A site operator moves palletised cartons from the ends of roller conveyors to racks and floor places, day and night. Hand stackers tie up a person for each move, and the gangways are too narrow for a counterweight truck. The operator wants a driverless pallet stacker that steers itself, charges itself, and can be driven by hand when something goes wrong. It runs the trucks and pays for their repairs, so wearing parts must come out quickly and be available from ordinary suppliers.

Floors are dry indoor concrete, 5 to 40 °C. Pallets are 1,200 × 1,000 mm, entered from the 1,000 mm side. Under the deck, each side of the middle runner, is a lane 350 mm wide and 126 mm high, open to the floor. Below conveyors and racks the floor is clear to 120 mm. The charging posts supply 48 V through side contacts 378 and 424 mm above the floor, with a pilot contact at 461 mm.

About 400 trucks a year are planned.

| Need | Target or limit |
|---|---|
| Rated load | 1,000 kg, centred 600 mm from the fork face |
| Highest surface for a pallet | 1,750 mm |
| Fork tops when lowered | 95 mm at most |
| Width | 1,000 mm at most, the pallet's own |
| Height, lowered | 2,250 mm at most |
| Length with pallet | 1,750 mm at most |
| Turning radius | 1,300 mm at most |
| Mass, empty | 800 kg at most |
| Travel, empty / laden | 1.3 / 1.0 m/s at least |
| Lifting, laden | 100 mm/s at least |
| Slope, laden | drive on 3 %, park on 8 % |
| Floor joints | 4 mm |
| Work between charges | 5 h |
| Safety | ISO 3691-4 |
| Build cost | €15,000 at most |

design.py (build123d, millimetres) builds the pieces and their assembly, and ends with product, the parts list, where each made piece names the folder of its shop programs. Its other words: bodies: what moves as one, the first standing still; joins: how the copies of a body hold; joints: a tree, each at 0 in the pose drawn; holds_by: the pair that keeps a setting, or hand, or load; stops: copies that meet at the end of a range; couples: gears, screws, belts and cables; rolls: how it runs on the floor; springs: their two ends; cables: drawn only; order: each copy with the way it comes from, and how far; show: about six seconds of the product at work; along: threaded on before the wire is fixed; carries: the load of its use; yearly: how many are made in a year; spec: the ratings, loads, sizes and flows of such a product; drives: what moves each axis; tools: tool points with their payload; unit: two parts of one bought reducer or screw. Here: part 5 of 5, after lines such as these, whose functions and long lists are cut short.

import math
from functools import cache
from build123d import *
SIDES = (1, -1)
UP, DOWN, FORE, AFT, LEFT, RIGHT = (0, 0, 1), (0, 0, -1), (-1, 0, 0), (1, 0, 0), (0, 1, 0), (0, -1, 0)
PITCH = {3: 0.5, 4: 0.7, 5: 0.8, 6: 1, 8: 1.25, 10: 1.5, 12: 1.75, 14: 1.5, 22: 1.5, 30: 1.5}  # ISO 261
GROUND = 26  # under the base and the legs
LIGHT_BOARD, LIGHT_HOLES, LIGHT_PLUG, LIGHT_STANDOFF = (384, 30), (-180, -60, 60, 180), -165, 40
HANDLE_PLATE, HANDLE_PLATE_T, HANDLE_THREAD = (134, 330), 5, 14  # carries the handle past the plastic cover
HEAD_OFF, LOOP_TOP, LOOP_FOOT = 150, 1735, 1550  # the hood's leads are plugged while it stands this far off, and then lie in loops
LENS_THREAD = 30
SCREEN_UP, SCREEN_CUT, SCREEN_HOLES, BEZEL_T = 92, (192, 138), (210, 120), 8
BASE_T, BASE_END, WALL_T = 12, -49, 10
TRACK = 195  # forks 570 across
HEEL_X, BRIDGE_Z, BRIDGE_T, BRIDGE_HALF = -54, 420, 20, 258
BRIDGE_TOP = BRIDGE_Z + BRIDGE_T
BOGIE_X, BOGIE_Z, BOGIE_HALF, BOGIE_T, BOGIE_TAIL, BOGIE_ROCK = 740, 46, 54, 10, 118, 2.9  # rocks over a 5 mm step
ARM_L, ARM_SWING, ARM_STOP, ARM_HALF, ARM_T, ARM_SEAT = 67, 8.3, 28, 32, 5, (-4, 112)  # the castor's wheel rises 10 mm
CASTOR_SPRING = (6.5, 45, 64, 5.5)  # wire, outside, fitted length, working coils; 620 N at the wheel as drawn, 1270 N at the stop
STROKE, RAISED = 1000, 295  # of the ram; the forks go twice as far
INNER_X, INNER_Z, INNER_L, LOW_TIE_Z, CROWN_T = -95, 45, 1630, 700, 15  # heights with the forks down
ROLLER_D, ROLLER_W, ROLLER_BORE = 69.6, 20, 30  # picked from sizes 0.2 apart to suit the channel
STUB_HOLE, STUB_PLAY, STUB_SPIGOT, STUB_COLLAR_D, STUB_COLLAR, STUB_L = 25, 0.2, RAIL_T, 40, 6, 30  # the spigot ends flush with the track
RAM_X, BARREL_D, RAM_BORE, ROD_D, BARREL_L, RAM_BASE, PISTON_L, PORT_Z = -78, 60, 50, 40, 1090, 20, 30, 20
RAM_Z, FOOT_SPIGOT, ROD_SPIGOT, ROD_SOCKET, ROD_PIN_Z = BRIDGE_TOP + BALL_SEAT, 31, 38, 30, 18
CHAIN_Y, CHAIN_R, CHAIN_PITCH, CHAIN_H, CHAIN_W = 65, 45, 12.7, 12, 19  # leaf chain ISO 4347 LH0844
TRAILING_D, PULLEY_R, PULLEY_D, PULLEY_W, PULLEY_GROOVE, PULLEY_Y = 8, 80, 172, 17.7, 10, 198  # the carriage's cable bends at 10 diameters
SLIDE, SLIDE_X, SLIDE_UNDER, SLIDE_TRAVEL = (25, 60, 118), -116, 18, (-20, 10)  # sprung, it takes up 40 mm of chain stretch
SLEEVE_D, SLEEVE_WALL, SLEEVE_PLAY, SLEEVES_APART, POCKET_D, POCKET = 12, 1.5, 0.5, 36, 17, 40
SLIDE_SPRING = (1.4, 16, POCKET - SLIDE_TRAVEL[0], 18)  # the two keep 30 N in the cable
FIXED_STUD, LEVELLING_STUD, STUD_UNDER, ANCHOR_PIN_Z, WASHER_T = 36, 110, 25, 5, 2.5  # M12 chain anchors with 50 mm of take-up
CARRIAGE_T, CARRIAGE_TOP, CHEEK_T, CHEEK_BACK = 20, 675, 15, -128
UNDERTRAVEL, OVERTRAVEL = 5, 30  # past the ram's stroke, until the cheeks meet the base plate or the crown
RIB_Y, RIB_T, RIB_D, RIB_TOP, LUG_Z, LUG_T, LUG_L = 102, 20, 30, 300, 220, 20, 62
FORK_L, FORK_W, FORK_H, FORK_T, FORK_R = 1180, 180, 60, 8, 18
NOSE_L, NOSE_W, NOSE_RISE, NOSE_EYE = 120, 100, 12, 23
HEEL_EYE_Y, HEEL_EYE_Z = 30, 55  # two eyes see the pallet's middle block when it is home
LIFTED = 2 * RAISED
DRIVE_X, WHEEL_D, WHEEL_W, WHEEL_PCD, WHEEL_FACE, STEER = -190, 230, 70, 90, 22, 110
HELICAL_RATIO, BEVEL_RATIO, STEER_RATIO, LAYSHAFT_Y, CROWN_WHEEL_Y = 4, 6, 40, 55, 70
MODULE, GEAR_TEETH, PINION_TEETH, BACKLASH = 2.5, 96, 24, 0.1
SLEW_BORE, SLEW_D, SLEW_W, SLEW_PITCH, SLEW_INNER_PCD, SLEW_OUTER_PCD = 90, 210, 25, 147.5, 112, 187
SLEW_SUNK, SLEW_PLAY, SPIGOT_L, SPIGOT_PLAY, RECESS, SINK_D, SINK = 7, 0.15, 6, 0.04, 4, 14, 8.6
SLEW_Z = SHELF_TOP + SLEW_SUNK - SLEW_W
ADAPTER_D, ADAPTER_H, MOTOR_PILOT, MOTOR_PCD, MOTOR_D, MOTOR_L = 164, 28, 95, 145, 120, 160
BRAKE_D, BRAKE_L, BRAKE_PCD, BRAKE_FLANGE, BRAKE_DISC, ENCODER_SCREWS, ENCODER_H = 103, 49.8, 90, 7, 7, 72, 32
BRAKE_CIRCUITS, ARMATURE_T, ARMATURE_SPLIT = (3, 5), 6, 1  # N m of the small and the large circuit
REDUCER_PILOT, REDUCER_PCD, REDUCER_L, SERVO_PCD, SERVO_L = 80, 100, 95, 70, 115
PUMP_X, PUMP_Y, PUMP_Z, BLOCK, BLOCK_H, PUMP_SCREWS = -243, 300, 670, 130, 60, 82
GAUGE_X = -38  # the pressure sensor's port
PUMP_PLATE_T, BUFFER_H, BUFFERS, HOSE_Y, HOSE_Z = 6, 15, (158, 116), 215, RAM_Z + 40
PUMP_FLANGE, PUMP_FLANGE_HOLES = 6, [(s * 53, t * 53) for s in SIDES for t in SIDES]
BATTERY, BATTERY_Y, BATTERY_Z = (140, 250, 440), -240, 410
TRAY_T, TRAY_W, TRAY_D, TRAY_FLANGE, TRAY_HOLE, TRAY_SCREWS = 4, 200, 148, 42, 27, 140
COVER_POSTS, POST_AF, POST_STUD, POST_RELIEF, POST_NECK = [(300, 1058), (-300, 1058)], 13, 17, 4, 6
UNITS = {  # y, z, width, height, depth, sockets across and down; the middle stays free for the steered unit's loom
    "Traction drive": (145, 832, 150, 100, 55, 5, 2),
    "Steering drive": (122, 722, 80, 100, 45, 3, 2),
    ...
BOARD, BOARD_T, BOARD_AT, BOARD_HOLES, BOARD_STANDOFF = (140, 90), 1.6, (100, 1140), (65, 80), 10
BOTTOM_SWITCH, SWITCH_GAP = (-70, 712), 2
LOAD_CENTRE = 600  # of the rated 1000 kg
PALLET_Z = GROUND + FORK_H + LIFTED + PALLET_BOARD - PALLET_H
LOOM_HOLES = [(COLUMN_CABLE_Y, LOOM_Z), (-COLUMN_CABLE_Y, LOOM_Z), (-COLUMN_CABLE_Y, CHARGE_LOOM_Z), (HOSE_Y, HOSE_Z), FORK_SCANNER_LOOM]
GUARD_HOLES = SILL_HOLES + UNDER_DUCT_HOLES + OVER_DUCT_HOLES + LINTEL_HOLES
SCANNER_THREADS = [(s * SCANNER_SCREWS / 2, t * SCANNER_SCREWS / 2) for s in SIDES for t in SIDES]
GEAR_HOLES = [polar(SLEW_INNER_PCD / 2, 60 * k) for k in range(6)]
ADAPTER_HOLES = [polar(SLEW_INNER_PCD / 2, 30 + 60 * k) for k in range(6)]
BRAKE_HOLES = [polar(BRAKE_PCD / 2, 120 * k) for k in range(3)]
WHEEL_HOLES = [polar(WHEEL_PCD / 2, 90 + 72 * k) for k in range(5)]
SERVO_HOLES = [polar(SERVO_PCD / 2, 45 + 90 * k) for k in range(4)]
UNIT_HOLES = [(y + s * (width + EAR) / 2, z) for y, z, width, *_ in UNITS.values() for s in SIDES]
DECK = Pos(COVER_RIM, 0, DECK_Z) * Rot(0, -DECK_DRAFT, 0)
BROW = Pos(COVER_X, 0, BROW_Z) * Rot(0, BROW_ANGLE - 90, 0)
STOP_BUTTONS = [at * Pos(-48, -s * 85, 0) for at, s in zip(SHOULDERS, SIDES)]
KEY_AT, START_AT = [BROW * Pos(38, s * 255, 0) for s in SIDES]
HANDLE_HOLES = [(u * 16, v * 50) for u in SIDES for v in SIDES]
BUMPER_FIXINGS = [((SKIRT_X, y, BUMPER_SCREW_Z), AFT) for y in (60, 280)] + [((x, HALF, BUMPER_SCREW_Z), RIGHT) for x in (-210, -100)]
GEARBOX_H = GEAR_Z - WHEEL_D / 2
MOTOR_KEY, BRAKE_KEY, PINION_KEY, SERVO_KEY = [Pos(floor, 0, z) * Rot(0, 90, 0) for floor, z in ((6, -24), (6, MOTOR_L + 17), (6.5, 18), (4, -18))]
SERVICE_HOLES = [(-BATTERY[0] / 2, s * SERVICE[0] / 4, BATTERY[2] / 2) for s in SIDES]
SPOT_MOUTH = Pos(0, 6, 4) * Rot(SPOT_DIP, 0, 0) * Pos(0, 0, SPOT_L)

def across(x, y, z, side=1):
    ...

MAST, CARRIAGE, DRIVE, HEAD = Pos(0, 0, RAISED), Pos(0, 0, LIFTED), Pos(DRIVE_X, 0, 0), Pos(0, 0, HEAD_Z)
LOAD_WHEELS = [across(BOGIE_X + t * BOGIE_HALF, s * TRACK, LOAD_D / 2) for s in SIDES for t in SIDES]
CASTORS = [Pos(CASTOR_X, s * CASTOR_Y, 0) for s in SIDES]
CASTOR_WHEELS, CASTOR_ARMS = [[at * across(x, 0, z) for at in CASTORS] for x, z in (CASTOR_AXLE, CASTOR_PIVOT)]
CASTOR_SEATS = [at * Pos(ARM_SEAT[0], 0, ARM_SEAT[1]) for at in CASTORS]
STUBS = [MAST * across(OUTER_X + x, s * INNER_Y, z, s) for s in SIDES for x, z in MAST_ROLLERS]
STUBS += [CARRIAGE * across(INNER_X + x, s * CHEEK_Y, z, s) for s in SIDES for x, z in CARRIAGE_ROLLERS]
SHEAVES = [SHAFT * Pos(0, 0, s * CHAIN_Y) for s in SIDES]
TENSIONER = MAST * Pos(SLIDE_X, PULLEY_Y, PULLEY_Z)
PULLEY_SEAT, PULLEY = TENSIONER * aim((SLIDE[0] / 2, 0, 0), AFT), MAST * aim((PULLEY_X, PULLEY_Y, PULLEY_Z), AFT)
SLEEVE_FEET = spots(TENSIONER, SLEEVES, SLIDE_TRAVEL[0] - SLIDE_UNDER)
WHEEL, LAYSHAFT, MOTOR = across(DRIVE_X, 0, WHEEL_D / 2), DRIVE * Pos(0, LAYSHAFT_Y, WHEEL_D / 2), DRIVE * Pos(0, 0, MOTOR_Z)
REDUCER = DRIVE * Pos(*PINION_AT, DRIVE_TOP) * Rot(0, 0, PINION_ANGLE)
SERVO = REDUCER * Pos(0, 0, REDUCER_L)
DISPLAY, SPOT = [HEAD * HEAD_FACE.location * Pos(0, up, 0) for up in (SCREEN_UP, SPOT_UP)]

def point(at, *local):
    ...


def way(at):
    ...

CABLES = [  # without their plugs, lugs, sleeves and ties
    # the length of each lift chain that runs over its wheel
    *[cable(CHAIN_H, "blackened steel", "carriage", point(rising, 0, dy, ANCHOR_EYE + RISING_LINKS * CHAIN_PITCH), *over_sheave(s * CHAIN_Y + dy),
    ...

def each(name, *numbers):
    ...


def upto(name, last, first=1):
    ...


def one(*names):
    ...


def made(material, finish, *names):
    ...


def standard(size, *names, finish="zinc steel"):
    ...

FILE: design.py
def unit(title, *parts):
    """The pieces of one bought unit: name, material, finish, grams and threads of each."""
    return {name: {"bought": title, "material": material, "finish": finish, "grams": grams, **({"threads": threads} if threads else {})} for name, material, finish, grams, *threads in parts}


def thread(d, start, end, male=False, pitch=None):
    return {"male": male, "d": d, "pitch": pitch or PITCH[d], "from": list(start), "to": list(end)}


def tapped(d, points, z0, z1):
    return [thread(d, (x, y, z0), (x, y, z1)) for x, y in points]


def stud(d, z0, z1, pitch=None):
    return thread(d, (0, 0, z0), (0, 0, z1), True, pitch)


def hinge(name, on, at, **more):
    return {"name": name, "type": "hinge", "on": on, "moves": name, "at": list(at.position), "axis": way(at), **more}


def put(copies, source=None, travel=60):
    return {"put": [copies] if isinstance(copies, str) else copies, **({"from": list(source), "travel": travel} if source else {})}


def group(name, source, travel, *steps):
    return [{"group": name, "steps": list(steps)}, put(f"@{name}", source, travel)]


def both_sides(name, count, travel=60):
    """The first half of the copies comes from the left, the second from the right."""
    return [put(upto(name, count // 2), LEFT, travel), put(upto(name, count, count // 2 + 1), RIGHT, travel)]


def welds(copy, *others):
    return [[copy, other, "weld"] for other in others]


def against(at):
    return [-v for v in way(at)]


BLACK, GREY = "#161816 paint", "#66696c plastic"
AXIS, NECK, LENS_NECK = [(0, 0)], stud(22, 0, -14), stud(LENS_THREAD, 0, -SPIGOT_L)
OUTWARD = {1: LEFT, 2: RIGHT}
HAND = {1: "left", 2: "right"}

PIECES = {
    **made("structural steel S355", BLACK, "Base plate", "Bulkhead", "Outer rail", "Middle tie", "Top tie", "Lidar seat", "Leg bar", "Leg plate", "Leg nose", "Apron", "Bridge", "Web",
           "Castor deck", "Shelf", "Cylinder saddle", "Cylinder strap", "Bogie plate", "Drive plate", "Inner rail left", "Inner rail right", "Inner tie", "Mast crown", "Crosshead",
           "Carriage plate", "Carriage cheek", "Heel rib", "Cheek rib", "Chain lug", "Fork", "Fork stiffener", "Wire arm", "Roller stub", "Deck gusset", "Scanner shelf", "Skirt tab"),
    **made("mild steel S235", BLACK, "Cable duct", "Lidar post", "Cover bracket", "Pump plate", "Battery tray", "Handle plate", "Fork conduit"),
    **made("mild steel S235", "zinc steel", "Castor shim", "Tensioner sleeve"),
    **made("cast steel", BLACK, "Fork nose"),
    **made("steel DC01", BLACK, "Head hood", "Head side", "Side cover left", "Side cover right", "Column cover", "Column cap", "Skirt left", "Skirt right", "Wheel hatch", "Loom stay"),
    **made("alloy steel 42CrMo4", "blackened steel", "Pivot pin", "Load axle", "Sheave shaft", "Pinion"),
    **made("steel C45", "blackened steel", "Ring gear", "Chain wheel"),
    **made("free-cutting steel 11SMnPb30", "zinc steel", "Cover post"),
    **made("aluminium 6061-T6", "aluminium", "Motor adapter", "Electrical panel", "Tensioner slide"),
    **made("brass C360", "brass", "Thrust plug"),
    **made("acetal (POM)", "black plastic", "Cable pulley"),
    **made("phenolic laminate", "black plastic", "Charging pad"),
    **made("PC", "clear", "Lower guard", "Upper guard"),
    **made("ABS", GREY, "Front cover"),
    **made("acrylic", "white plastic", "Light lens"),
    **made("copper", "nickel", "Charging bar"),
    **made("FR4", "green", "Output board"),
    **made("FR4", "white", "Light board"),

    **standard("ISO4762 M3x6", "Board screw", "Light screw"),
    **standard("ISO4762 M4x8", "Navigation lidar screw", "Display screw", "Obstacle lidar screw"),
    **standard("ISO4762 M4x10", "Encoder screw", "Height encoder screw", "Camera screw", "Fork hub screw", "Unit screw", "Head hub screw"),
    **standard("ISO4762 M4x20", "Home switch screw"),
    **standard("ISO4762 M5x16", "Steering motor screw"),
    **standard("ISO4762 M5x20", "Scanner screw", "Fork scanner screw", "Handle screw"),
    **standard("ISO4762 M5x60", "Brake screw"),
    **standard("ISO4762 M6x12", "Pump mount screw", "Lower clip screw"),
    **standard("ISO4762 M6x16", "Pinion screw", "Panel screw", "Power unit screw"),
    **standard("ISO4762 M6x20", "Reducer screw"),
    **standard("ISO4762 M6x30", "Strap screw", "Upper clip screw"),
    **standard("ISO4762 M6x35", "Cable clamp screw"),
    **standard("ISO4762 M8x12", "Steering stop screw", "Tray screw"),
    **standard("ISO4762 M8x25", "Gearbox screw", "Traction motor screw", "Slewing ring screw", "Castor screw"),
    **standard("ISO4762 M8x30", "Ring gear screw"),
    **standard("ISO4762 M8x35", "Adapter screw"),
    **standard("ISO4762 M8x160", "Tensioner screw"),
    **standard("ISO4762 M10x25", "Wheel screw", "Pump screw"),
    **standard("ISO4762 M10x30", "Drive plate screw", "Crown screw"),
    **standard("ISO7380 M4x10", "Hood screw", finish="black zinc steel"),
    **standard("ISO7380 M4x16", "Pad screw", finish="black zinc steel"),
    **standard("ISO7380 M5x8", "Side cover screw", "Column screw", "Skirt side screw", finish="black zinc steel"),
    **standard("ISO7380 M5x10", "Bumper screw", finish="black zinc steel"),
    **standard("ISO7380 M5x10", "Skirt tab screw"),
    **standard("ISO7380 M5x12", "Front cover screw", "Skirt front screw", "Guard screw", finish="black zinc steel"),
    **standard("ISO7380 M6x12", "Battery screw"),
    **standard("ISO7380 M6x16", "Deck screw", finish="black zinc steel"),
    **standard("ISO7380 M6x16", "Head side screw"),
    **standard("ISO7380 M8x20", "Pilot contact", finish="stainless steel"),
    **standard("ISO10642 M6x25", "Bar screw"),
    **standard("ISO4026 M8x16", "Shaft set screw"),
    **standard("ISO4026 M8x20", "Thrust screw"),
    **standard("ISO4026 M8x8", "Jam screw"),
    **standard("ISO7089 M12", "Levelling washer"),
    **standard("ISO4032 M6", "Lower clip nut", "Head side nut"),
    **standard("ISO4032 M6", "Bar nut", "Terminal nut"),  # the charge cables' ring lugs are clamped between the two
    **standard("ISO4032 M8", "Pilot nut"),
    **standard("ISO4032 M12", "Anchor nut", "Levelling nut"),
    **standard("CLINCH M4", "Hood clinch nut", "Pad clinch nut"),
    **standard("BEARING 6204", "Wheel bearing inner", "Wheel bearing outer", finish="steel"),
    **standard("BEARING 6205", "Sheave bearing inner", "Sheave bearing outer", finish="steel"),
    **unit("hardened dowel pin ISO 8734 A 10 x 45", ("Steering stop pin", "bearing steel 100Cr6", "steel", 28)),
    **unit("slotted spring pin ISO 8752 3 x 20", ("Anchor roll pin", "spring steel", "oiled spring steel", 0.7)),
    **unit("slotted spring pin ISO 8752 4 x 40", ("Axle roll pin", "spring steel", "oiled spring steel", 2.4)),
    **unit("slotted spring pin ISO 8752 6 x 40", ("Pivot roll pin", "spring steel", "oiled spring steel", 5.3)),
    **unit("slotted spring pin ISO 8752 6 x 45", ("Cable keeper pin", "spring steel", "oiled spring steel", 6)),
    **unit("slotted spring pin ISO 8752 6 x 60", *[(name, "spring steel", "oiled spring steel", 8) for name in ("Rod roll pin", "Foot roll pin")]),
    **unit("shoulder screw 12 x 20, M10, ISO 7379, 12.9", ("Pulley screw", "alloy steel 12.9", "blackened steel", 40, stud(10, 0, -16))),
    **unit("spherical washer DIN 6319 C 21 with its conical seat D 23.2", ("Spherical washer", "case-hardened steel", "blackened steel", 22), ("Conical seat", "case-hardened steel", "blackened steel", 32)),
    **unit("compression spring 1.4 x 16 x 110 free, 18 coils, 0.7 N/mm, ends ground", ("Tensioner spring", "spring steel", "zinc steel", 11)),
    **unit("wrapped bush ISO 3547 20 x 23 x 10", ("Pivot bush", "bronze", "bronze", 8)),
    **unit("shim ring 12 x 18 x 2, steel", ("Pulley shim", "steel", "steel", 2)),
    **unit("shim ring 20 x 28 x 2, steel, DIN 988", ("Wheel shim", "steel", "steel", 5)),
    **unit("shim ring 25 x 33 x 2, steel", ("Sheave shim", "steel", "steel", 6)),
    **unit("shaft end washer 6.6 x 28 x 3", ("Pinion washer", "steel", "zinc steel", 14)),
    **unit("large washer ISO 7093 M5", *[(name, "steel", "black zinc steel", 1.5) for name in ("Front cover washer", "Guard washer")]),
    **unit("large washer ISO 7093 M8, stainless", *[(name, "stainless steel", "stainless steel", 6) for name in ("Pilot washer", "Tensioner washer")]),
    **unit("round spacer M6 x 20, bore 6.4, outside 12, aluminium", ("Clip spacer", "aluminium", "aluminium", 4)),
    **unit("parallel key DIN6885 A 6 x 6 x 25, steel C45", ("Motor key", "steel C45", "steel", 7), ("Pinion key", "steel C45", "steel", 7)),
    **unit("parallel key DIN6885 A 6 x 6 x 20, steel C45", ("Brake key", "steel C45", "steel", 5)),
    **unit("parallel key DIN6885 A 5 x 5 x 20, steel C45", ("Steering motor key", "steel C45", "steel", 4)),
    **unit("shaft circlip DIN 471 30 x 1.5, groove 28.6 x 1.6", ("Roller circlip", "spring steel", "blackened spring steel", 3.3)),
    **unit("shaft circlip DIN 471 25 x 1.2, groove 23.9 x 1.3", ("Shaft circlip", "spring steel", "blackened spring steel", 1.9)),
    **unit("bore circlip DIN 472 52 x 2, groove 55 x 2.15", ("Bore circlip", "spring steel", "blackened spring steel", 8)),
    **unit("thin hexagon nut M12 x 1", *[(name, "brass", "nickel", 4, thread(12, (0, 0, 0), (0, 0, 4), pitch=1)) for name in ("Tip sensor nut", "Heel sensor nut", "Bottom switch nut")]),
    **unit("panel nut M22 x 1.5", *[(name, "pa6", "grey plastic", 2, *tapped(22, AXIS, 0, 5)) for name in ("Lamp nut", "Button nut", "Antenna nut")]),
    **unit("male-female hexagon standoff M3 x 10 + 6, 5.5 across flats, brass", ("Board standoff", "brass", "nickel", 2, stud(3, 0, -6), *tapped(3, AXIS, BOARD_STANDOFF, BOARD_STANDOFF - 6))),
    **unit("male-female hexagon standoff M3 x 40 + 6, 5.5 across flats, brass", ("Light standoff", "brass", "nickel", 9, stud(3, 0, -6), *tapped(3, AXIS, LIGHT_STANDOFF, LIGHT_STANDOFF - 6))),
    **unit("rubber buffer mount 20 x 15 M6, stud 8 mm and tapped hole", ("Pump mount", "rubber bonded to steel", "black rubber", 16, stud(6, 0, -8), *tapped(6, AXIS, BUFFER_H, BUFFER_H - 8))),
    **unit("push-in rubber grommet for a 30 mm hole, 30 x 24, 4 mm wall", ("Grommet", "rubber", "black rubber", 4)),
    **unit("ribbed insert for 60 x 40 tube, 3 to 4 mm wall", ("Duct cap", "LDPE", "#161816 plastic", 10)),
    **unit("rubber grommet 20 x 16 for 2 mm sheet", ("Hood grommet", "rubber", "black rubber", 1)),
    **unit("rubber grommet 24 x 19 for 12 mm plate", ("Shelf grommet", "rubber", "black rubber", 5)),
    **unit("grommet strip for 10 mm plate, oil-proof", ("Slot grommet", "rubber NBR", "black rubber", 5)),
    **unit("cable clamp DIN 3015 group 1 for 8 mm", ("Cable clamp", "PP", "black plastic", 12)),
    **unit("cushioned steel loom clamp for a 20 mm bundle, one M6 screw", ("Loom clip", "steel", "zinc steel", 16)),
    **unit("self-adhesive cellular rubber strip 15 x 6, oil-proof", ("Saddle liner", "foam", "black rubber", 3)),  # squeezed to 4: the barrel finds its own line

    **unit("pallet truck load wheel 80 x 70, polyurethane on steel, for two 6204, 500 kg", ("Load wheel", "steel", "#8a8578 plastic", 950)),  # tread and core as one
    **unit("spring-loaded stabiliser castor with spring pot, top plate 135 x 110, 100 x 50 polyurethane, 450 kg, 10 mm stroke, spring 6.5 x 45 x 78 free, 58 N/mm, SiCr wire",
           ("Castor plate", "steel", "zinc steel", 800), ("Castor fork", "steel", "black paint", 1400), ("Castor arm", "steel", "black paint", 820),
           ("Castor spring", "spring steel", "blackened spring steel", 230), ("Castor wheel", "polyurethane", "#8a8578 plastic", 1100)),
    **unit("mast guide roller bearing 30 x 69.6 x 20, sealed, static 32 kN", ("Guide roller inner", "bearing steel", "steel", 125), ("Guide roller", "bearing steel", "steel", 330)),
    **unit("single-acting hydraulic cylinder 50/40 x 1000, 180 bar, with hose-burst valve and breather",
           ("Cylinder barrel", "steel", BLACK, 8300), ("Cylinder rod", "steel, hard chromed", "chrome", 11000)),
    **unit("leaf chain LH0844, 44 kN, with two M12 anchor bolts",
           ("Fixed anchor", "steel", "zinc steel", 85, stud(12, 0, -FIXED_STUD)), ("Standing chain", "steel", "blackened steel", 1450),
           ("Levelling anchor", "steel", "zinc steel", 150, stud(12, 0, -LEVELLING_STUD)), ("Rising chain", "steel", "blackened steel", 350)),
    **unit("hydraulic power unit 48 V 2.2 kW, 7 l/min, relief 140 bar, proportional lowering valve 24 V, 5 l tank",
           ("Valve block", "aluminium", "aluminium", 4800, *[thread(10, (BLOCK / 2, s * PUMP_SCREWS / 2, 0), (BLOCK / 2 - 22, s * PUMP_SCREWS / 2, 0)) for s in SIDES],
            *[hole for s in SIDES for hole in tapped(6, PUMP_FLANGE_HOLES, s * BLOCK_H / 2, s * (BLOCK_H / 2 - 14))], thread(14, (GAUGE_X, -BLOCK / 2, 0), (GAUGE_X, 14 - BLOCK / 2, 0))),
           ("Pump motor", "steel", "black paint", 9500), ("Oil tank", "HDPE", "#e4dfc8 plastic", 4000)),
    **unit("safety pressure sensor 250 bar, M14 x 1.5, two channels, 24 V", ("Pressure sensor", "stainless steel", "stainless steel", 90, stud(14, 0, -11))),
    **unit("bolted crossed roller bearing 90 x 210 x 25, static 76.8 kN",
           ("Slewing ring outer", "bearing steel", "ground steel", 3041), ("Slewing ring inner", "bearing steel", "ground steel", 1859, *tapped(8, GEAR_HOLES + ADAPTER_HOLES, 0, SLEW_W))),
    **unit("helical-bevel wheel gearbox 24:1, 350 N m, wheel load 900 kg",
           ("Gearbox case", "cast iron", "grey paint", 11000), ("Gearbox hub", "steel", "steel", 2600, *tapped(10, WHEEL_HOLES, WHEEL_FACE, WHEEL_FACE + 16)),
           ("Gearbox layshaft", "steel", "steel", 1100), ("Gearbox input", "steel", "steel", 500)),
    **unit("drive wheel 230 x 70, polyurethane on iron, 5 holes, 900 kg", ("Drive rim", "cast iron", "grey paint", 4200), ("Drive tyre", "polyurethane", "#8a8578 plastic", 1400)),
    **unit("servo motor 48 V 1.5 kW, 4.8 N m, 14.4 N m peak, 3000 rpm, two shaft ends",
           ("Traction stator", "aluminium", "black paint", 6600, *tapped(5, BRAKE_HOLES, MOTOR_L, MOTOR_L - 15)), ("Traction rotor", "steel", "steel", 2900)),
    **unit(f"dual-circuit spring-applied brake {BRAKE_CIRCUITS[0]} + {BRAKE_CIRCUITS[1]} N m, two coils 24 V 13 W, bore 19, 103 x 49.8, with flange and encoder holes",
           ("Brake body", "steel", "zinc steel", 1790, *tapped(4, [(0, s * ENCODER_SCREWS / 2) for s in SIDES], BRAKE_L, BRAKE_L - 9)), ("Brake disc", "aluminium", "black linings", 144)),
    **unit("hollow-shaft safety encoder 58 mm, two channels, 24 V", ("Traction encoder", "aluminium", "aluminium", 220)),
    **unit("planetary reducer 40:1, 90 mm flange, 110 N m",
           ("Reducer case", "steel", "aluminium", 2300, *tapped(5, SERVO_HOLES, REDUCER_L, REDUCER_L - 12)),
           ("Reducer output", "steel", "steel", 670, *tapped(6, AXIS, 1, 18)), ("Reducer input", "steel", "steel", 200)),
    **unit("servo motor 48 V 400 W, 1.27 N m, 3000 rpm, with absolute safety encoder", ("Steering stator", "aluminium", "black paint", 950), ("Steering rotor", "steel", "steel", 430)),
    **unit("lithium iron phosphate battery 48 V 50 Ah with protection board, thermistors, CAN, isolator and charging socket",
           ("Battery", "steel", "#2f4f7f paint", 31000,
            *[thread(6, (-BATTERY[0] / 2, s * TRAY_SCREWS / 2, z), (10 - BATTERY[0] / 2, s * TRAY_SCREWS / 2, z)) for s in SIDES for z in (TRAY_HOLE, BATTERY[2] - TRAY_HOLE)],
            *[thread(22, (x, y, z), (x + 16, y, z)) for x, y, z in SERVICE_HOLES]),
           ("Isolator knob", "pa6", "red plastic", 25, NECK), ("Charging socket", "pc", "black plastic", 40, NECK)),  # the socket with its cap on
    **unit("servo drive 48 V 45 A, 120 A peak, CAN, safe torque off, brake output", ("Traction drive", "aluminium", "aluminium", 1000)),
    **unit("servo drive 48 V 12 A, 35 A peak, CAN, safe torque off", ("Steering drive", "aluminium", "aluminium", 450)),
    **unit("sealed DC contactor 48 V 50 A, coil 24 V", ("Charge contactor", "pbt", "black plastic", 190)),
    **unit("sealed DC contactor 48 V 150 A, coil 24 V, with precharge and mirror contact", ("Main contactor", "pbt", "black plastic", 260)),
    **unit("sealed DC contactor 48 V 150 A, coil 24 V, with mirror contact", ("Second contactor", "pbt", "black plastic", 240)),
    **unit("covered fuse holder with 100 A 80 V fuse", ("Fuse holder", "pbt", "#b03020 plastic", 120)),

    **unit("covered fuse block 125 A with minus bar and fuses of 80, 63 and 20 A, 58 V", ("Power rail", "pa6", "grey plastic", 400)),
    **unit("DC-DC converter 48 V to 24 V 300 W", ("Converter", "aluminium", "aluminium", 450)),
    **unit("pump motor controller 48 V 120 A, CAN, proportional valve output, safe enable input", ("Pump controller", "aluminium", "black paint", 900)),
    **unit("fanless navigation computer 24 V 40 W with gyro, CAN and Ethernet", ("Computer", "aluminium", "dark grey paint", 1400)),
    **unit("safety controller 24 V, 40 inputs, 16 safe outputs, speed and position monitor for three encoders", ("Safety controller", "pc", "yellow plastic", 800)),
    **unit("safety inclination sensor, two axes, two channels, 24 V", ("Tilt sensor", "aluminium", "aluminium", 120)),
    **unit("safe brake control module for two circuits, 24 V 2 x 1 A, with a capacitor that delays one selected circuit by 1.5 s", ("Brake module", "pc", "yellow plastic", 300)),
    **unit("Wi-Fi client 24 V 5 W", ("Radio", "aluminium", "#2f4f7f paint", 300)),
    **unit("warning sounder 24 V 2 W", ("Sounder", "abs", "black plastic", 70)),
    **unit("safety laser scanner 270 degrees, 3 m protective range, switched fields, 24 V 4 W",
           *[(name, "aluminium", "black paint", 400, *tapped(5, SCANNER_THREADS, 0, -10)) for name in ("Corner scanner", "Fork scanner")]),
    **unit("navigation lidar 360 degrees, 40 m, 24 V 3 W", ("Navigation lidar", "aluminium", "black paint", 150)),
    **unit("3D obstacle lidar 24 V 7 W", ("Obstacle lidar", "aluminium", "black paint", 280)),
    **unit("photoelectric sensor M12, 24 V", *[(name, "brass", "nickel", 18, stud(12, 0, -28, 1)) for name in ("Tip sensor", "Heel sensor")]),
    **unit("inductive proximity sensor M12, range 4 mm, 24 V", ("Bottom switch", "brass", "nickel", 18, stud(12, 0, -28, 1))),
    **unit("flat inductive proximity sensor, range 4 mm, 24 V", ("Home switch", "pbt", "orange plastic", 20)),
    **unit("time-of-flight camera 24 V 4 W", ("Pallet camera", "aluminium", "dark grey paint", 130)),
    **unit("sensor and Ethernet hub 24 V, IP67", ("Fork hub", "pbt", "black plastic", 260)),
    **unit("Ethernet switch with 24 V outlets, 5 ports", ("Head hub", "aluminium", "grey paint", 480)),
    **unit("safety draw-wire encoder 2500 mm, two channels, 24 V", ("Height encoder", "aluminium", "aluminium", 600), ("Wire end", "stainless steel", "stainless steel", 7, stud(5, 0, FORK_T))),
    **unit("touch display 8 inch, 24 V 8 W",
           ("Display", "aluminium", "black paint", 800, *tapped(4, [(s * SCREEN_HOLES[0] / 2, t * SCREEN_HOLES[1] / 2) for s in SIDES for t in SIDES], 0, 7)),
           ("Display gasket", "rubber", "black rubber", 3), ("Display glass", "glass", "#1c2a36 plastic", 106)),
    **unit("LED beacon 24 V 3 W, red", ("Beacon base", "pc", "black plastic", 50, NECK, *tapped(LENS_THREAD, AXIS, 22, 14)), ("Beacon lens", "pc", "#9c1420 plastic", 60, LENS_NECK)),
    **unit("LED warning spot 24 V 5 W, blue, angled 30 degrees",
           ("Warning spot", "aluminium", "black paint", 90, NECK, thread(LENS_THREAD, point(SPOT_MOUTH, 0, 0, 0), point(SPOT_MOUTH, 0, 0, -SPIGOT_L - 2))),
           ("Warning spot lens", "pc", "#2848a0 plastic", 8, LENS_NECK)),
    **unit("Wi-Fi puck antenna", ("Antenna", "abs", "black plastic", 35, NECK)),
    **unit("emergency stop button 22 mm, 40 mm head, 2 NC, with yellow disc", ("Stop button", "pa6", "yellow plastic", 45, NECK), ("Stop button head", "pa6", "red plastic", 14)),
    **unit("panel key switch 22 mm, 24 V, three positions (off, automatic, manual), one supply contact and two mode contacts", ("Key switch", "zinc", "chrome", 60, NECK)),
    **unit("push button 22 mm, lit white, 24 V", ("Reset button", "zinc", "chrome", 45, NECK), ("Reset button cap", "pc", "white plastic", 2)),
    **unit("tiller head for manual driving, CAN, 24 V, with two three-position enabling switches and a belly button, each on two hard-wired channels",
           ("Control handle", "pa6", "black plastic", 650, *tapped(5, HANDLE_HOLES, 0, HANDLE_THREAD)),
           ("Belly button", "pa6", "red plastic", 10), ("Enabling switch", "pa6", "yellow plastic", 5), ("Handle pad", "rubber", "black rubber", 9)),
    **unit("safety edge 16 x 40 on an aluminium rail, bent to order, with end caps",  # rubber profile and rail as one rigid piece
           *[(f"Bumper {hand}", "aluminium", "black rubber", 450, *[thread(5, (x, s * y, z), (x - 10 * u, s * (y - 10 * v), z)) for (x, y, z), (u, v, _) in BUMPER_FIXINGS])
             for hand, s in zip(HAND.values(), SIDES)],
           ("Bumper cap", "aluminium", "aluminium", 15)),
    "Pallet": {"bought": "wooden pallet 1200 x 1000, open bottom", "material": "pine", "finish": "pine", "grams": 22000, "prop": True},
    "Carton": {"bought": "corrugated pallet carton", "material": "card", "finish": "#94795a paint", "grams": 12000, "prop": True},
}
PIECES["Cover post"]["threads"] = [stud(8, -POST_RELIEF, -POST_STUD)]
PIECES["Bulkhead"]["threads"] = [thread(8, (0, y, z), (WALL_T, y, z)) for y, z in COVER_POSTS] + [thread(12, (0, *BOTTOM_SWITCH), (WALL_T, *BOTTOM_SWITCH), pitch=1)]
PIECES["Bridge"]["threads"] = tapped(12, [(-CHAIN_R, s * CHAIN_Y) for s in SIDES], 0, BRIDGE_T)
PIECES["Carriage plate"]["threads"] = [thread(12, (0, s * HEEL_EYE_Y, HEEL_EYE_Z), (CARRIAGE_T, s * HEEL_EYE_Y, HEEL_EYE_Z), pitch=1) for s in SIDES]
PIECES["Fork nose"]["threads"] = [thread(12, (NOSE_L - FORK_T, 0, NOSE_EYE), (NOSE_L, 0, NOSE_EYE), pitch=1)]
for springy in ("Roller circlip", "Shaft circlip", "Bore circlip"):
    PIECES[springy]["flexible"] = True

STUB_PARTS = ("Roller stub", "Guide roller inner", "Roller circlip", "Thrust plug", "Thrust screw", "Jam screw")
BODIES = {
    "frame": one("Base plate"),
    "steer": one("Slewing ring inner", "Ring gear", "Motor adapter", "Steering stop pin", "Gearbox case", "Traction stator", "Brake body", "Traction encoder")
    + one("Loom stay", "Loom clip", "Lower clip screw", "Lower clip nut")
    + upto("Ring gear screw", 6) + upto("Adapter screw", 6) + upto("Gearbox screw", 5) + upto("Traction motor screw", 4) + upto("Brake screw", 3) + upto("Encoder screw", 2),
    "traction": one("Gearbox hub", "Drive rim", "Drive tyre") + upto("Wheel screw", 5),
    "layshaft": one("Gearbox layshaft"),
    "traction rotor": one("Traction rotor", "Gearbox input", "Motor key", "Brake key", "Brake disc"),
    "pinion": one("Reducer output", "Pinion", "Pinion key", "Pinion washer", "Pinion screw"),
    "steering rotor": one("Steering rotor", "Steering motor key", "Reducer input"),
    "mast": one("Inner rail left", "Inner rail right", "Mast crown", "Cylinder rod", "Crosshead", "Sheave shaft", "Shaft set screw", "Rod roll pin") + ["Conical seat-2", "Spherical washer-2"]
    + [copy for name in ("Inner tie", "Crown screw", "Sheave shim", "Shaft circlip", "Tensioner sleeve", "Tensioner spring", "Tensioner washer", "Tensioner screw") for copy in upto(name, 2)]
    + upto("Sheave bearing inner", 4) + [copy for name in STUB_PARTS for copy in upto(name, 4)],
    "carriage": one("Carriage plate", "Wire arm", "Wire end", "Pallet camera", "Fork hub") + upto("Levelling nut", 4) + upto("Levelling washer", 4) + [copy for name in STUB_PARTS for copy in upto(name, 8, 5)]
    + [copy for name in ("Carriage cheek", "Heel rib", "Cheek rib", "Chain lug", "Fork", "Fork nose", "Fork conduit", "Levelling anchor", "Rising chain", "Tip sensor", "Tip sensor nut", "Heel sensor",
                         "Heel sensor nut", "Camera screw", "Fork hub screw", "Anchor roll pin") for copy in upto(name, 2)]
    + upto("Fork stiffener", 4) + ["Cable clamp-2", "Cable clamp screw-2"] + one("Pallet", "Carton"),
    "tensioner": one("Tensioner slide", "Pulley shim", "Pulley screw", "Cable keeper pin"),
    "cable pulley": one("Cable pulley"),
    **{f"chain wheel {k}": [f"Chain wheel-{k}", f"Bore circlip-{k}", *upto("Sheave bearing outer", 2 * k, 2 * k - 1)] for k in HAND},
    **{f"guide roller {k}": [f"Guide roller-{k}"] for k in range(1, 9)},
    **{f"bogie {k}": [copy for name, n in (("Bogie plate", 2), ("Pivot bush", 2), ("Load axle", 2), ("Axle roll pin", 4), ("Wheel bearing inner", 4), ("Wheel shim", 4))
                      for copy in upto(name, n * k, n * k - n + 1)] for k in HAND},
    **{f"load wheel {k}": [f"Load wheel-{k}", *upto("Wheel bearing outer", 2 * k, 2 * k - 1)] for k in range(1, 5)},
    **{f"castor swivel {k}": [f"Castor fork-{k}", f"Castor spring-{k}"] for k in HAND},
    **{f"castor arm {k}": [f"Castor arm-{k}"] for k in HAND},
    **{f"castor wheel {k}": [f"Castor wheel-{k}"] for k in HAND},
}

# Round its bends and flanges each fork's heel weld runs out 20 along the fork, dressed flush with the fork's top, its toes ground; without its bead
# Threadlocker cracks the guards and the front cover: screws through them have a nylon patch instead, and those on washers get 1.5 N m
JOINS = [  # MAG fillet welds, full penetration at the heels of forks and legs, TIG on the thin covers and conduits; without their beads
    *welds("Base plate-1", "Bulkhead-1", "Apron-1", *upto("Outer rail", 2), *upto("Leg bar", 4), *each("Leg plate", 1, 3), *upto("Web", 2), *upto("Skirt tab", 2)),
    *welds("Bulkhead-1", "Bridge-1", "Cylinder saddle-1", *upto("Outer rail", 2), *upto("Leg bar", 4), *upto("Web", 2), *upto("Castor deck", 2), *upto("Shelf", 2), *upto("Deck gusset", 2)),
    *welds("Bulkhead-1", *each("Leg plate", 2, 4)),
    *welds("Scanner shelf-1", *each("Leg bar", 3, 4)),
    *welds("Bridge-1", "Apron-1", *upto("Leg bar", 4)),
    *welds("Apron-1", *each("Leg bar", 2, 3)),
    *welds("Middle tie-1", *upto("Outer rail", 2), *upto("Cable duct", 2)),
    *welds("Top tie-1", *upto("Outer rail", 2), "Lidar post-1", "Lidar seat-1"),
    *welds("Carriage plate-1", "Wire arm-1", *upto("Fork stiffener", 4), *[copy for name in ("Carriage cheek", "Heel rib", "Cheek rib", "Chain lug", "Fork") for copy in upto(name, 2)]),
    *welds("Head hood-1", *upto("Head side", 2)),
    *welds("Mast crown-1", "Inner tie-2"),
    *[join for k in HAND for join in (
        *welds(f"Web-{k}", f"Castor deck-{k}", f"Shelf-{k}"),
        *welds(f"Outer rail-{k}", *upto("Cover bracket", 8 * k, 8 * k - 7)),
        *welds(f"Leg bar-{2 * k - 1}", f"Leg nose-{k}", *upto("Leg plate", 2 * k, 2 * k - 1)),
        *welds(f"Leg bar-{2 * k}", f"Leg nose-{k}", *upto("Leg plate", 2 * k, 2 * k - 1)),
        *welds(f"Inner rail {HAND[k]}-1", "Mast crown-1", *upto("Inner tie", 2), *upto("Roller stub", 2 * k, 2 * k - 1)),
        *welds(f"Carriage cheek-{k}", f"Cheek rib-{k}", *upto("Roller stub", 2 * k + 4, 2 * k + 3)),
        *welds(f"Chain lug-{k}", f"Heel rib-{k}"),
        *welds(f"Fork-{k}", f"Fork nose-{k}", f"Fork conduit-{k}", *upto("Fork stiffener", 2 * k, 2 * k - 1)),
        *welds(f"Column cover-{k}", f"Column cap-{k}"),
        [f"Light lens-{k}", f"Side cover {HAND[k]}-1", "glue"],  # a bed of elastic adhesive, without its thickness
        [f"Hood clinch nut-{k}", "Head hood-1", "press"],
        [f"Duct cap-{k}", f"Cable duct-{k}", "press"],
        ["Pallet-1", f"Fork-{k}", "rests"])],
    *[[f"Pivot bush-{k}", f"Bogie plate-{k}", "press"] for k in range(1, 5)],
    *[[f"Pad clinch nut-{k}", "Side cover right-1", "press"] for k in range(1, 5)],
    *[[f"Axle roll pin-{k}", f"Bogie plate-{(k + 1) // 2}", "press"] for k in range(1, 9)],
    *[[f"Pivot roll pin-{k}", f"Leg bar-{3 * k - 2}", "press"] for k in HAND],
    *[[f"Anchor roll pin-{k}", f"Levelling anchor-{k}", "press"] for k in HAND],
    ["Rod roll pin-1", "Crosshead-1", "press"],
    ["Foot roll pin-1", "Bridge-1", "press"],
    ["Cable keeper pin-1", "Tensioner slide-1", "press"],
    *[[f"Wheel bearing outer-{k}", f"Load wheel-{(k + 1) // 2}", "press"] for k in range(1, 9)],
    *[[f"Sheave bearing outer-{k}", f"Chain wheel-{(k + 1) // 2}", "press"] for k in range(1, 5)],
    ["Saddle liner-1", "Cylinder barrel-1", "glue"],
    ["Steering stop pin-1", "Motor adapter-1", "press"],
    ["Carton-1", "Pallet-1", "rests"],
]


def bearing(name, k):
    return [f"{name} bearing inner-{k}", f"{name} bearing outer-{k}"]


def bogie_steps(k):
    wheels, plates = (2 * k - 1, 2 * k), (2 * k, 2 * k - 1)
    return group(
        f"bogie {k}", AFT, 0,
        put(f"Bogie plate-{plates[0]}"), put(f"Pivot bush-{plates[0]}", LEFT), put(each("Load axle", *wheels), LEFT), put(each("Wheel shim", *[2 * n for n in wheels]), LEFT, 100),
        *[step for n in wheels for step in group(f"load wheel {n}", LEFT, 100, put(f"Load wheel-{n}"), put(bearing("Wheel", 2 * n - 1), LEFT), put(bearing("Wheel", 2 * n), RIGHT))],
        put(each("Wheel shim", *[2 * n - 1 for n in wheels]), LEFT), put(f"Bogie plate-{plates[1]}", LEFT), put(f"Pivot bush-{plates[1]}", LEFT),
        put(upto("Axle roll pin", 4 * k, 4 * k - 3), UP),
    )[:1] + [{"put": [f"@bogie {k}"], "path": [[20, 0, 0], [0, 0, 80]]}, put(f"Pivot pin-{k}", OUTWARD[k], 150)]


def roller_steps(numbers, source):
    return [*[put([f"Guide roller inner-{n}", f"Guide roller-{n}"], source) for n in numbers], put(each("Roller circlip", *numbers), source),
            *[put(each(name, *numbers), [-v for v in source]) for name in ("Thrust screw", "Jam screw")], put(each("Thrust plug", *numbers), source)]


def skirt_steps(k):
    inward = OUTWARD[3 - k]
    return group(f"skirt {k}", OUTWARD[k], 480, put(f"Skirt {HAND[k]}-1"), put([f"Bumper {HAND[k]}-1", f"Bumper cap-{k}"], (-1, -inward[1], 0)),
                 put(each("Bumper screw", 4 * k - 3, 4 * k - 2), AFT, 20), put(each("Bumper screw", 4 * k - 1, 4 * k), inward, 20))


def side_cover_steps(k, *more):
    return group(f"side cover {k}", OUTWARD[k], 150, put(f"Side cover {HAND[k]}-1"), *more, put(f"Light lens-{k}", OUTWARD[3 - k], 120),
                 put(f"Antenna-{k}", FORE), put(f"Antenna nut-{k}", AFT, 20))


CHASSIS_STEPS = [
    put("Base plate-1"), put("Bulkhead-1", UP), put(upto("Outer rail", 2), AFT, 150),
    put(each("Leg bar", 2, 3), AFT, 150), put("Apron-1", AFT, 1000), put(each("Leg bar", 1, 4), AFT, 150), put("Bridge-1", AFT, 150),
    put(each("Leg plate", 1, 3), DOWN), put(each("Leg plate", 2, 4), AFT, 1050), put(upto("Leg nose", 2) + upto("Skirt tab", 2), UP), put("Scanner shelf-1", AFT),
    put(upto("Web", 2), FORE, 200), put(upto("Castor deck", 2), FORE, 200), put(upto("Shelf", 2), FORE, 200), put("Cylinder saddle-1", AFT, 150),
    put(one("Middle tie", "Top tie") + upto("Deck gusset", 2), FORE), put(upto("Cable duct", 2) + one("Lidar post"), FORE), put("Lidar seat-1", UP), *both_sides("Cover bracket", 16, 80),
]
DRIVE_STEPS = [
    put("Drive plate-1"), put(one("Slewing ring outer", "Slewing ring inner"), DOWN), put(upto("Slewing ring screw", 12), DOWN),
    put("Ring gear-1", DOWN), put(upto("Ring gear screw", 6), DOWN),
    *group("adapter", UP, 60, put("Motor adapter-1"), put("Steering stop pin-1", FORE)), put(upto("Adapter screw", 6) + upto("Steering stop screw", 2), UP),
    put(one("Gearbox case", "Gearbox hub", "Gearbox layshaft", "Gearbox input"), DOWN, 100), put(upto("Gearbox screw", 5), DOWN, 30),
    put(one("Drive rim", "Drive tyre"), RIGHT, 160), put(upto("Wheel screw", 5), RIGHT),
    *group("traction motor", UP, 60, put(one("Traction stator", "Traction rotor")), put(one("Motor key", "Brake key"), AFT, 100)), put(upto("Traction motor screw", 4), UP),
    put(one("Brake body", "Brake disc"), UP, 100), put("Traction encoder-1", UP), put(upto("Encoder screw", 2), UP),
    *group("stay", UP, 60, put("Loom stay-1"), put("Loom clip-1", FORE), put("Lower clip screw-1", FORE), put("Lower clip nut-1", AFT)), put(upto("Brake screw", 3), UP, 80),
    *group("steering reducer", UP, 100, put(one("Reducer case", "Reducer output", "Reducer input")), put("Pinion key-1", AFT), put("Pinion-1", DOWN), put("Pinion washer-1", DOWN), put("Pinion screw-1", DOWN)),
    put(upto("Reducer screw", 4), UP),
    *group("steering motor", UP, 60, put(one("Steering stator", "Steering rotor")), put("Steering motor key-1", way(SERVO * SERVO_KEY))), put(upto("Steering motor screw", 4), UP, 140),
    put("Home switch-1", UP), put(upto("Home switch screw", 2), UP),
]
CARRIAGE_STEPS = [
    put("Carriage plate-1"), put(upto("Carriage cheek", 2) + upto("Heel rib", 2) + one("Wire arm"), FORE), put(upto("Chain lug", 2) + upto("Cheek rib", 2), FORE),
    *[step for k in HAND for step in group(f"fork {k}", AFT, 60, put(f"Fork-{k}"), put(f"Fork conduit-{k}", DOWN), put(upto("Fork stiffener", 2 * k, 2 * k - 1), DOWN), put(f"Fork nose-{k}", AFT))],
    put(each("Roller stub", 5, 6), LEFT), put(each("Roller stub", 7, 8), RIGHT),
    *roller_steps((5, 6), LEFT), *roller_steps((7, 8), RIGHT),
    put(upto("Tip sensor", 2) + upto("Heel sensor", 2), AFT), put(upto("Tip sensor nut", 2) + upto("Heel sensor nut", 2), FORE, 30),
    put(one("Pallet camera", "Fork hub"), FORE), put(upto("Camera screw", 2) + upto("Fork hub screw", 2), FORE), put("Cable clamp-2", RIGHT), put("Cable clamp screw-2", RIGHT),
    *[step for k in HAND for step in group(f"rising end {k}", UP, 60, put([f"Levelling anchor-{k}", f"Rising chain-{k}"]), put(f"Levelling nut-{k}", DOWN, 70), put(f"Levelling washer-{k}", DOWN))],
    put(each("Levelling washer", 3, 4), DOWN, 30), put(each("Levelling nut", 3, 4) + one("Wire end"), DOWN, 30), put(upto("Anchor roll pin", 2), AFT),
]
TENSIONER_STEPS = [
    put("Tensioner slide-1"), put(one("Pulley shim", "Cable keeper pin"), AFT), put("Cable pulley-1", AFT), put("Pulley screw-1", AFT),
    put(upto("Tensioner sleeve", 2), DOWN, 150), put(upto("Tensioner spring", 2), DOWN, 70), put(upto("Tensioner washer", 2), DOWN),
]
MAST_STEPS = [
    put("Inner tie-1"), put("Inner rail left-1", LEFT), put("Inner rail right-1", RIGHT), put("Inner tie-2", FORE), put("Mast crown-1", UP),
    put(each("Roller stub", 1, 2), LEFT), put(each("Roller stub", 3, 4), RIGHT), *roller_steps((1, 2), LEFT), *roller_steps((3, 4), RIGHT),
    *group("tensioner", DOWN, 60, *TENSIONER_STEPS), put(upto("Tensioner screw", 2), DOWN, 170),
    *group("carriage", DOWN, 1000, *CARRIAGE_STEPS),
]
CROSSHEAD_STEPS = [
    put("Crosshead-1"), put("Sheave shaft-1", LEFT, 160), put("Shaft set screw-1", AFT), *both_sides("Sheave shim", 2, 80),
    *[step for k in HAND for step in group(f"chain wheel {k}", OUTWARD[k], 80, put(f"Chain wheel-{k}"), put(f"Bore circlip-{k}", LEFT),
                                           put(bearing("Sheave", 2 * k - 1), LEFT), put(bearing("Sheave", 2 * k), RIGHT))],
    put("Shaft circlip-1", RIGHT), put("Shaft circlip-2", LEFT),
]
HEAD_STEPS = [
    put("Head hood-1"), *both_sides("Head side", 2), put(upto("Hood clinch nut", 2), UP, 10),
    *both_sides("Head side screw", 2), put("Head side nut-1", RIGHT, 20), put("Head side nut-2", LEFT, 20),
    put(one("Display", "Display gasket", "Display glass"), way(DISPLAY)), put(upto("Display screw", 4), against(DISPLAY), 40),
    put(one("Warning spot", "Warning spot lens"), way(SPOT)), put("Lamp nut-2", against(SPOT), 30), put(one("Beacon base", "Beacon lens"), UP), put("Lamp nut-1", DOWN, 30),
    put("Obstacle lidar-1", DOWN), put(upto("Obstacle lidar screw", 2), DOWN),
]
COVER_STEPS = [
    put("Front cover-1"),
    *[put([f"Stop button-{k}", f"Stop button head-{k}"], way(at)) for k, at in zip(HAND, STOP_BUTTONS)],
    put("Key switch-1", way(BROW)), put(one("Reset button", "Reset button cap"), way(BROW)),
    *[put(f"Button nut-{k}", against(at), 50) for k, at in enumerate((*STOP_BUTTONS, KEY_AT, START_AT), 1)],
    put(one("Handle pad", "Control handle", "Belly button") + upto("Enabling switch", 2), way(DECK)), put("Handle plate-1", against(DECK), 30), put(upto("Handle screw", 4), against(DECK), 30),
]
CHARGING_STEPS = [
    put(upto("Pad clinch nut", 4), LEFT, 10), put("Charging pad-1", RIGHT), put(upto("Pad screw", 4) + upto("Charging bar", 2) + one("Pilot washer"), RIGHT),
    put(upto("Bar screw", 4) + one("Pilot contact"), RIGHT), put("Pilot washer-2", LEFT, 30), put(upto("Bar nut", 4) + one("Pilot nut"), LEFT, 30), put(upto("Terminal nut", 4), LEFT, 30),
]
ROD_END = ["Cylinder rod-1", "Spherical washer-2", "Conical seat-2"]
ORDER = [
    *CHASSIS_STEPS,
    put(upto("Slot grommet", len(LOOM_HOLES)), FORE, 20), put(upto("Shelf grommet", 6), UP, 20),
    *[{"put": [f"Grommet-{k}"], "path": [[8, 0, 0], [0, s * 60, 0]]} for k, s in zip(HAND, SIDES)],
    *bogie_steps(1), *bogie_steps(2), put(upto("Pivot roll pin", 2), UP),
    put(each("Castor shim", 2, 4), DOWN, 200), put(each("Castor shim", 1, 3), DOWN, 200),
    *[put([f"Castor {part}-{k}" for part in ("plate", "fork", "arm", "spring", "wheel")], DOWN, 200) for k in HAND], put(upto("Castor screw", 8), DOWN, 200),
    *[{"put": [f"Corner scanner-{k}"], "path": [[0, 0, -24], [0, s * 100, 0]]} for k, s in zip(HAND, SIDES)], put(upto("Scanner screw", 4), UP, 150),
    {"put": one("Fork scanner"), "path": [[0, 0, -24], [100, 0, 0]]}, put(upto("Fork scanner screw", 2), UP),
    {"group": "drive unit", "steps": DRIVE_STEPS}, {"put": ["@drive unit"], "path": [[0, 0, 39], [-300, 0, 0]]}, put(upto("Drive plate screw", 6), UP),
    *[step for k in HAND for step in group(f"fixed end {k}", UP, 1600, put([f"Fixed anchor-{k}", f"Standing chain-{k}"]), put(f"Anchor nut-{k}", DOWN))],
    put(one("Conical seat", "Spherical washer"), UP), put(one("Cylinder barrel", "Cylinder rod"), UP, 100), put("Foot roll pin-1", AFT, 70), {"put": one("Saddle liner"), "in_place": "wound"},
    put("Cylinder strap-1", AFT), put(upto("Strap screw", 2), AFT), put(ROD_END[1:], UP),
    put("Height encoder-1", UP), put(upto("Height encoder screw", 2), UP), put("Cable clamp-1", AFT), put("Cable clamp screw-1", AFT),
    *group("inner mast", UP, 1700, *MAST_STEPS),
    {"group": "crosshead", "steps": CROSSHEAD_STEPS},
    {**put("@crosshead", AFT, 150), "aside": dict.fromkeys(ROD_END, [0, 0, -ROD_SOCKET])},
    put(upto("Crown screw", 2), UP), put("Rod roll pin-1", AFT, 70),
    put("Bottom switch-1", FORE), put("Bottom switch nut-1", FORE), put("Clip spacer-1", FORE), put("Loom clip-2", FORE), put("Upper clip screw-1", FORE),
    *group("panel", FORE, 200, put("Electrical panel-1"), put(one(*UNITS) + upto("Board standoff", 6), FORE), put(upto("Unit screw", len(UNIT_HOLES)) + one("Output board"), FORE), put(upto("Board screw", 6), FORE)),
    put(upto("Panel screw", 4) + upto("Cover post", 2), FORE),
    put(upto("Pump mount", 4), FORE),
    *group("pump unit", FORE, 200, put("Valve block-1"), put("Pump motor-1", UP), put("Oil tank-1", DOWN, 280), put(upto("Power unit screw", 4), UP),
           *[{"put": each("Power unit screw", k, k + 1), "path": [[0, 0, -20], [s * 60, 0, 0]]} for k, s in zip((5, 7), SIDES)],
           put("Pressure sensor-1", RIGHT), put("Pump plate-1", AFT), put(upto("Pump screw", 2), AFT)), put(upto("Pump mount screw", 4), FORE, 160),
    put("Battery tray-1", FORE, 200), put(each("Tray screw", 1, 2), FORE), {"put": one("Battery", "Isolator knob", "Charging socket"), "path": [[0, 0, 45], [-200, 0, 0]]},
    put("Battery tray-2", FORE, 200), put(each("Tray screw", 3, 4) + upto("Battery screw", 4), FORE),
    put("Navigation lidar-1", UP), put(upto("Navigation lidar screw", 2), UP), put("Head hub-1", FORE), put(upto("Head hub screw", 2), FORE),
    put("Hood grommet-1", DOWN, 30), *group("head", FORE, HEAD_OFF, *HEAD_STEPS), put(each("Hood screw", 1, 2), UP, 20), put(each("Hood screw", 3, 4), DOWN, 20),
    *[{"put": [f"{level} guard-{k}"], "path": [[-30, 0, 0], [0, s * 60, 0], [-250, 0, 0]]} for level in ("Lower", "Upper") for k, s in zip(HAND, SIDES)],
    put(upto("Guard washer", len(GUARD_HOLES)), FORE), put(upto("Guard screw", len(GUARD_HOLES)), FORE),
    *both_sides("Light standoff", 8), *both_sides("Light board", 2), *both_sides("Light screw", 8),
    *skirt_steps(1), *skirt_steps(2), *both_sides("Skirt side screw", 8), *both_sides("Skirt tab screw", 2), put("Wheel hatch-1", FORE), put(upto("Skirt front screw", 4), FORE),
    *side_cover_steps(1), *side_cover_steps(2, *CHARGING_STEPS), *both_sides("Side cover screw", 16), *both_sides("Duct cap", 2),
    *[step for k in HAND for step in group(f"column {k}", OUTWARD[k], 150, put(f"Column cover-{k}"), put(f"Column cap-{k}", UP))], *both_sides("Column screw", 8),
    *group("front cover", FORE, 220, *COVER_STEPS), put(upto("Deck screw", 4), way(DECK), 30), put(upto("Front cover washer", 4), FORE), put(upto("Front cover screw", 4), FORE),
    put("Pallet-1", AFT, 1250), put("Carton-1", UP),
]

TRAVEL = [-RAISED, STROKE - RAISED]
FORK_TRAVEL = [TRAVEL[0], TRAVEL[1] + OVERTRAVEL]  # at the bottom it hangs on the chains, and lands on the base plate if they stretch
ROLLED = math.degrees(1)  # degrees that a wheel of radius 1 turns in a millimetre


def hoist(stroke):
    """The ram at this stroke, and the idle wheels that roll on the way."""
    return {"lift": stroke, **dict.fromkeys(("chain wheel 1", "chain wheel 2"), -stroke * ROLLED / CHAIN_R), "cable pulley": stroke * ROLLED / PULLEY_R,
            **{f"guide roller {k + 1}": -SIDES[k % 2] * SIDES[k // 2 % 2] * stroke * ROLLED / (ROLLER_D / 2) for k in range(len(STUBS))}}


product = {
    "name": "Autonomous pallet stacker, 1000 kg",
    "yearly": 400,
    "pieces": PIECES,
    "bodies": BODIES,
    "joins": JOINS,
    "joints": [
        hinge("steer", "frame", DRIVE * Pos(0, 0, SLEW_Z + SLEW_W / 2), range=[-STEER, STEER]),
        hinge("traction", "steer", WHEEL),
        {"name": "lift", "type": "slide", "on": "frame", "moves": "mast", "at": [RAM_X, 0, BRIDGE_TOP + BARREL_L], "axis": UP, "range": TRAVEL},
        {"name": "forks", "type": "slide", "on": "mast", "moves": "carriage", "at": [INNER_X, 0, LUG_Z + LIFTED], "axis": UP, "range": FORK_TRAVEL},
        hinge("layshaft", "steer", LAYSHAFT * Pos(0, 0, GEARBOX_H / 2)),
        hinge("traction rotor", "steer", MOTOR),
        hinge("pinion", "frame", REDUCER),
        hinge("steering rotor", "frame", SERVO),
        {"name": "tensioner", "type": "slide", "on": "mast", "moves": "tensioner", "at": point(TENSIONER, 0, 0, POCKET), "axis": UP, "range": SLIDE_TRAVEL, "holds_by": "load"},
        hinge("cable pulley", "tensioner", PULLEY),
        *[hinge(f"chain wheel {k}", "mast", at) for k, at in enumerate(SHEAVES, 1)],
        *[hinge(f"guide roller {k}", "mast" if k < 5 else "carriage", at * Pos(0, 0, STUB_COLLAR + ROLLER_W / 2)) for k, at in enumerate(STUBS, 1)],
        *[hinge(f"bogie {k}", "frame", across(BOGIE_X, s * TRACK, BOGIE_Z), range=[-BOGIE_ROCK, BOGIE_ROCK], holds_by="load") for k, s in zip(HAND, SIDES)],
        *[hinge(f"load wheel {k}", f"bogie {(k + 1) // 2}", at) for k, at in enumerate(LOAD_WHEELS, 1)],
        *[hinge(f"castor swivel {k}", "frame", at) for k, at in enumerate(CASTORS, 1)],
        *[hinge(f"castor arm {k}", f"castor swivel {k}", at, range=[0, ARM_SWING]) for k, at in enumerate(CASTOR_ARMS, 1)],
        *[hinge(f"castor wheel {k}", f"castor arm {k}", at) for k, at in enumerate(CASTOR_WHEELS, 1)],
    ],
    "stops": [
        *[{"joint": "lift", "at": end, "between": one("Cylinder rod", "Cylinder barrel")} for end in TRAVEL],
        {"joint": "forks", "at": FORK_TRAVEL[1], "between": one("Carriage cheek", "Mast crown")},
        *[{"joint": "tensioner", "at": end, "between": one("Tensioner slide", other)} for end, other in zip(SLIDE_TRAVEL, ("Tensioner washer", "Mast crown"))],
        *[{"joint": f"castor arm {k}", "at": end, "between": [f"Castor arm-{k}", f"Castor fork-{k}"]} for k in HAND for end in (0, ARM_SWING)],
        *[{"joint": f"bogie {k}", "at": s * BOGIE_ROCK, "between": [f"Bogie plate-{2 * k}", f"Leg plate-{2 * k - (s < 0)}"]} for k in HAND for s in SIDES],
    ],
    "springs": [
        *[{"copy": f"Tensioner spring-{k}", "from": ["mast", point(at, 0, 0, 0)], "to": ["tensioner", point(at, 0, 0, SLIDE_SPRING[2])]} for k, at in enumerate(SLEEVE_FEET, 1)],
        *[{"copy": f"Castor spring-{k}", "from": [f"castor swivel {k}", point(at, 0, 0, CASTOR_SPRING[2])], "to": [f"castor arm {k}", point(at, 0, 0, 0)]} for k, at in enumerate(CASTOR_SEATS, 1)],
    ],
    "couples": [
        {"follows": "forks", "drive": "lift", "ratio": 1, "cable": True},  # two leaf chains over the chain wheels
        {"follows": "pinion", "drive": "steer", "ratio": -GEAR_TEETH / PINION_TEETH, "between": one("Pinion", "Ring gear")},
        {"follows": "steering rotor", "drive": "pinion", "ratio": STEER_RATIO, "between": one("Reducer input", "Reducer output"), "unit": True},
        {"follows": "layshaft", "drive": "traction", "ratio": -BEVEL_RATIO, "between": one("Gearbox layshaft", "Gearbox hub"), "unit": True},
        {"follows": "traction rotor", "drive": "layshaft", "ratio": -HELICAL_RATIO, "between": one("Gearbox input", "Gearbox layshaft"), "unit": True},
    ],
    # It tips at 12 degrees as drawn, and at 6 with 1000 kg fully raised: it lifts high only on a level floor, and then creeps.
    "rolls": {"along": AFT, "driven_by": "traction",
              "wheels": [["traction", "Drive tyre-1"], *[[f"load wheel {k}", f"Load wheel-{k}"] for k in range(1, 5)], *[[f"castor wheel {k}", f"Castor wheel-{k}"] for k in HAND]]},
    "drives": [
        {"joint": "traction", "by": one("Traction stator", "Traction rotor"), "rated": 105, "peak": 320, "speed": 750, "brake": True},  # the peak only laden, the full speed only empty
        {"joint": "steer", "by": one("Steering stator", "Steering rotor"), "rated": 175, "peak": 420, "speed": 60},
        {"joint": "lift", "by": one("Cylinder barrel", "Cylinder rod"), "rated": 25500, "peak": 27400, "speed": 58, "brake": True},  # 130 and 140 bar; its brake is the closed seat valve
    ],
    "tools": [{"on": "Fork-1", "at": [LOAD_CENTRE, 0, GROUND + FORK_H + LIFTED], "payload_kg": 1000}],
    "carries": [{"on": upto("Fork", 2), "newtons": 9810}],
    "cables": CABLES,
    "order": ORDER,
    "show": [
        {"move": {"traction": 300}, "seconds": 1.5},
        {"move": hoist(TRAVEL[1]), "seconds": 2},
        {"move": hoist(-PALLET_Z / 2), "seconds": 2},
        {"move": {**hoist(0), "traction": 0}, "seconds": 1.5},
        {"move": {"steer": 90}, "seconds": 0.6},
        {"move": {"steer": -90}, "seconds": 1},
        {"move": {"steer": 0}, "seconds": 0.6},
    ],
    "spec": {
        "grams": 700000, "size": [None, 950, 2030], "volts": 48,
        "watts": 2200,  # the pump motor alone; a shift takes about 320 W on average, for 6 hours
        "loads": [
            *[{"on": f"Fork-{k}", "newtons": 4905, "way": DOWN, "at": [LOAD_CENTRE, s * TRACK, GROUND + FORK_H + LIFTED]} for k, s in zip(HAND, SIDES)],
            {"joint": "steer", "newton_metres": 420},
            {"on": "Control handle-1", "newtons": 400, "way": FORE},
        ],
    },
}
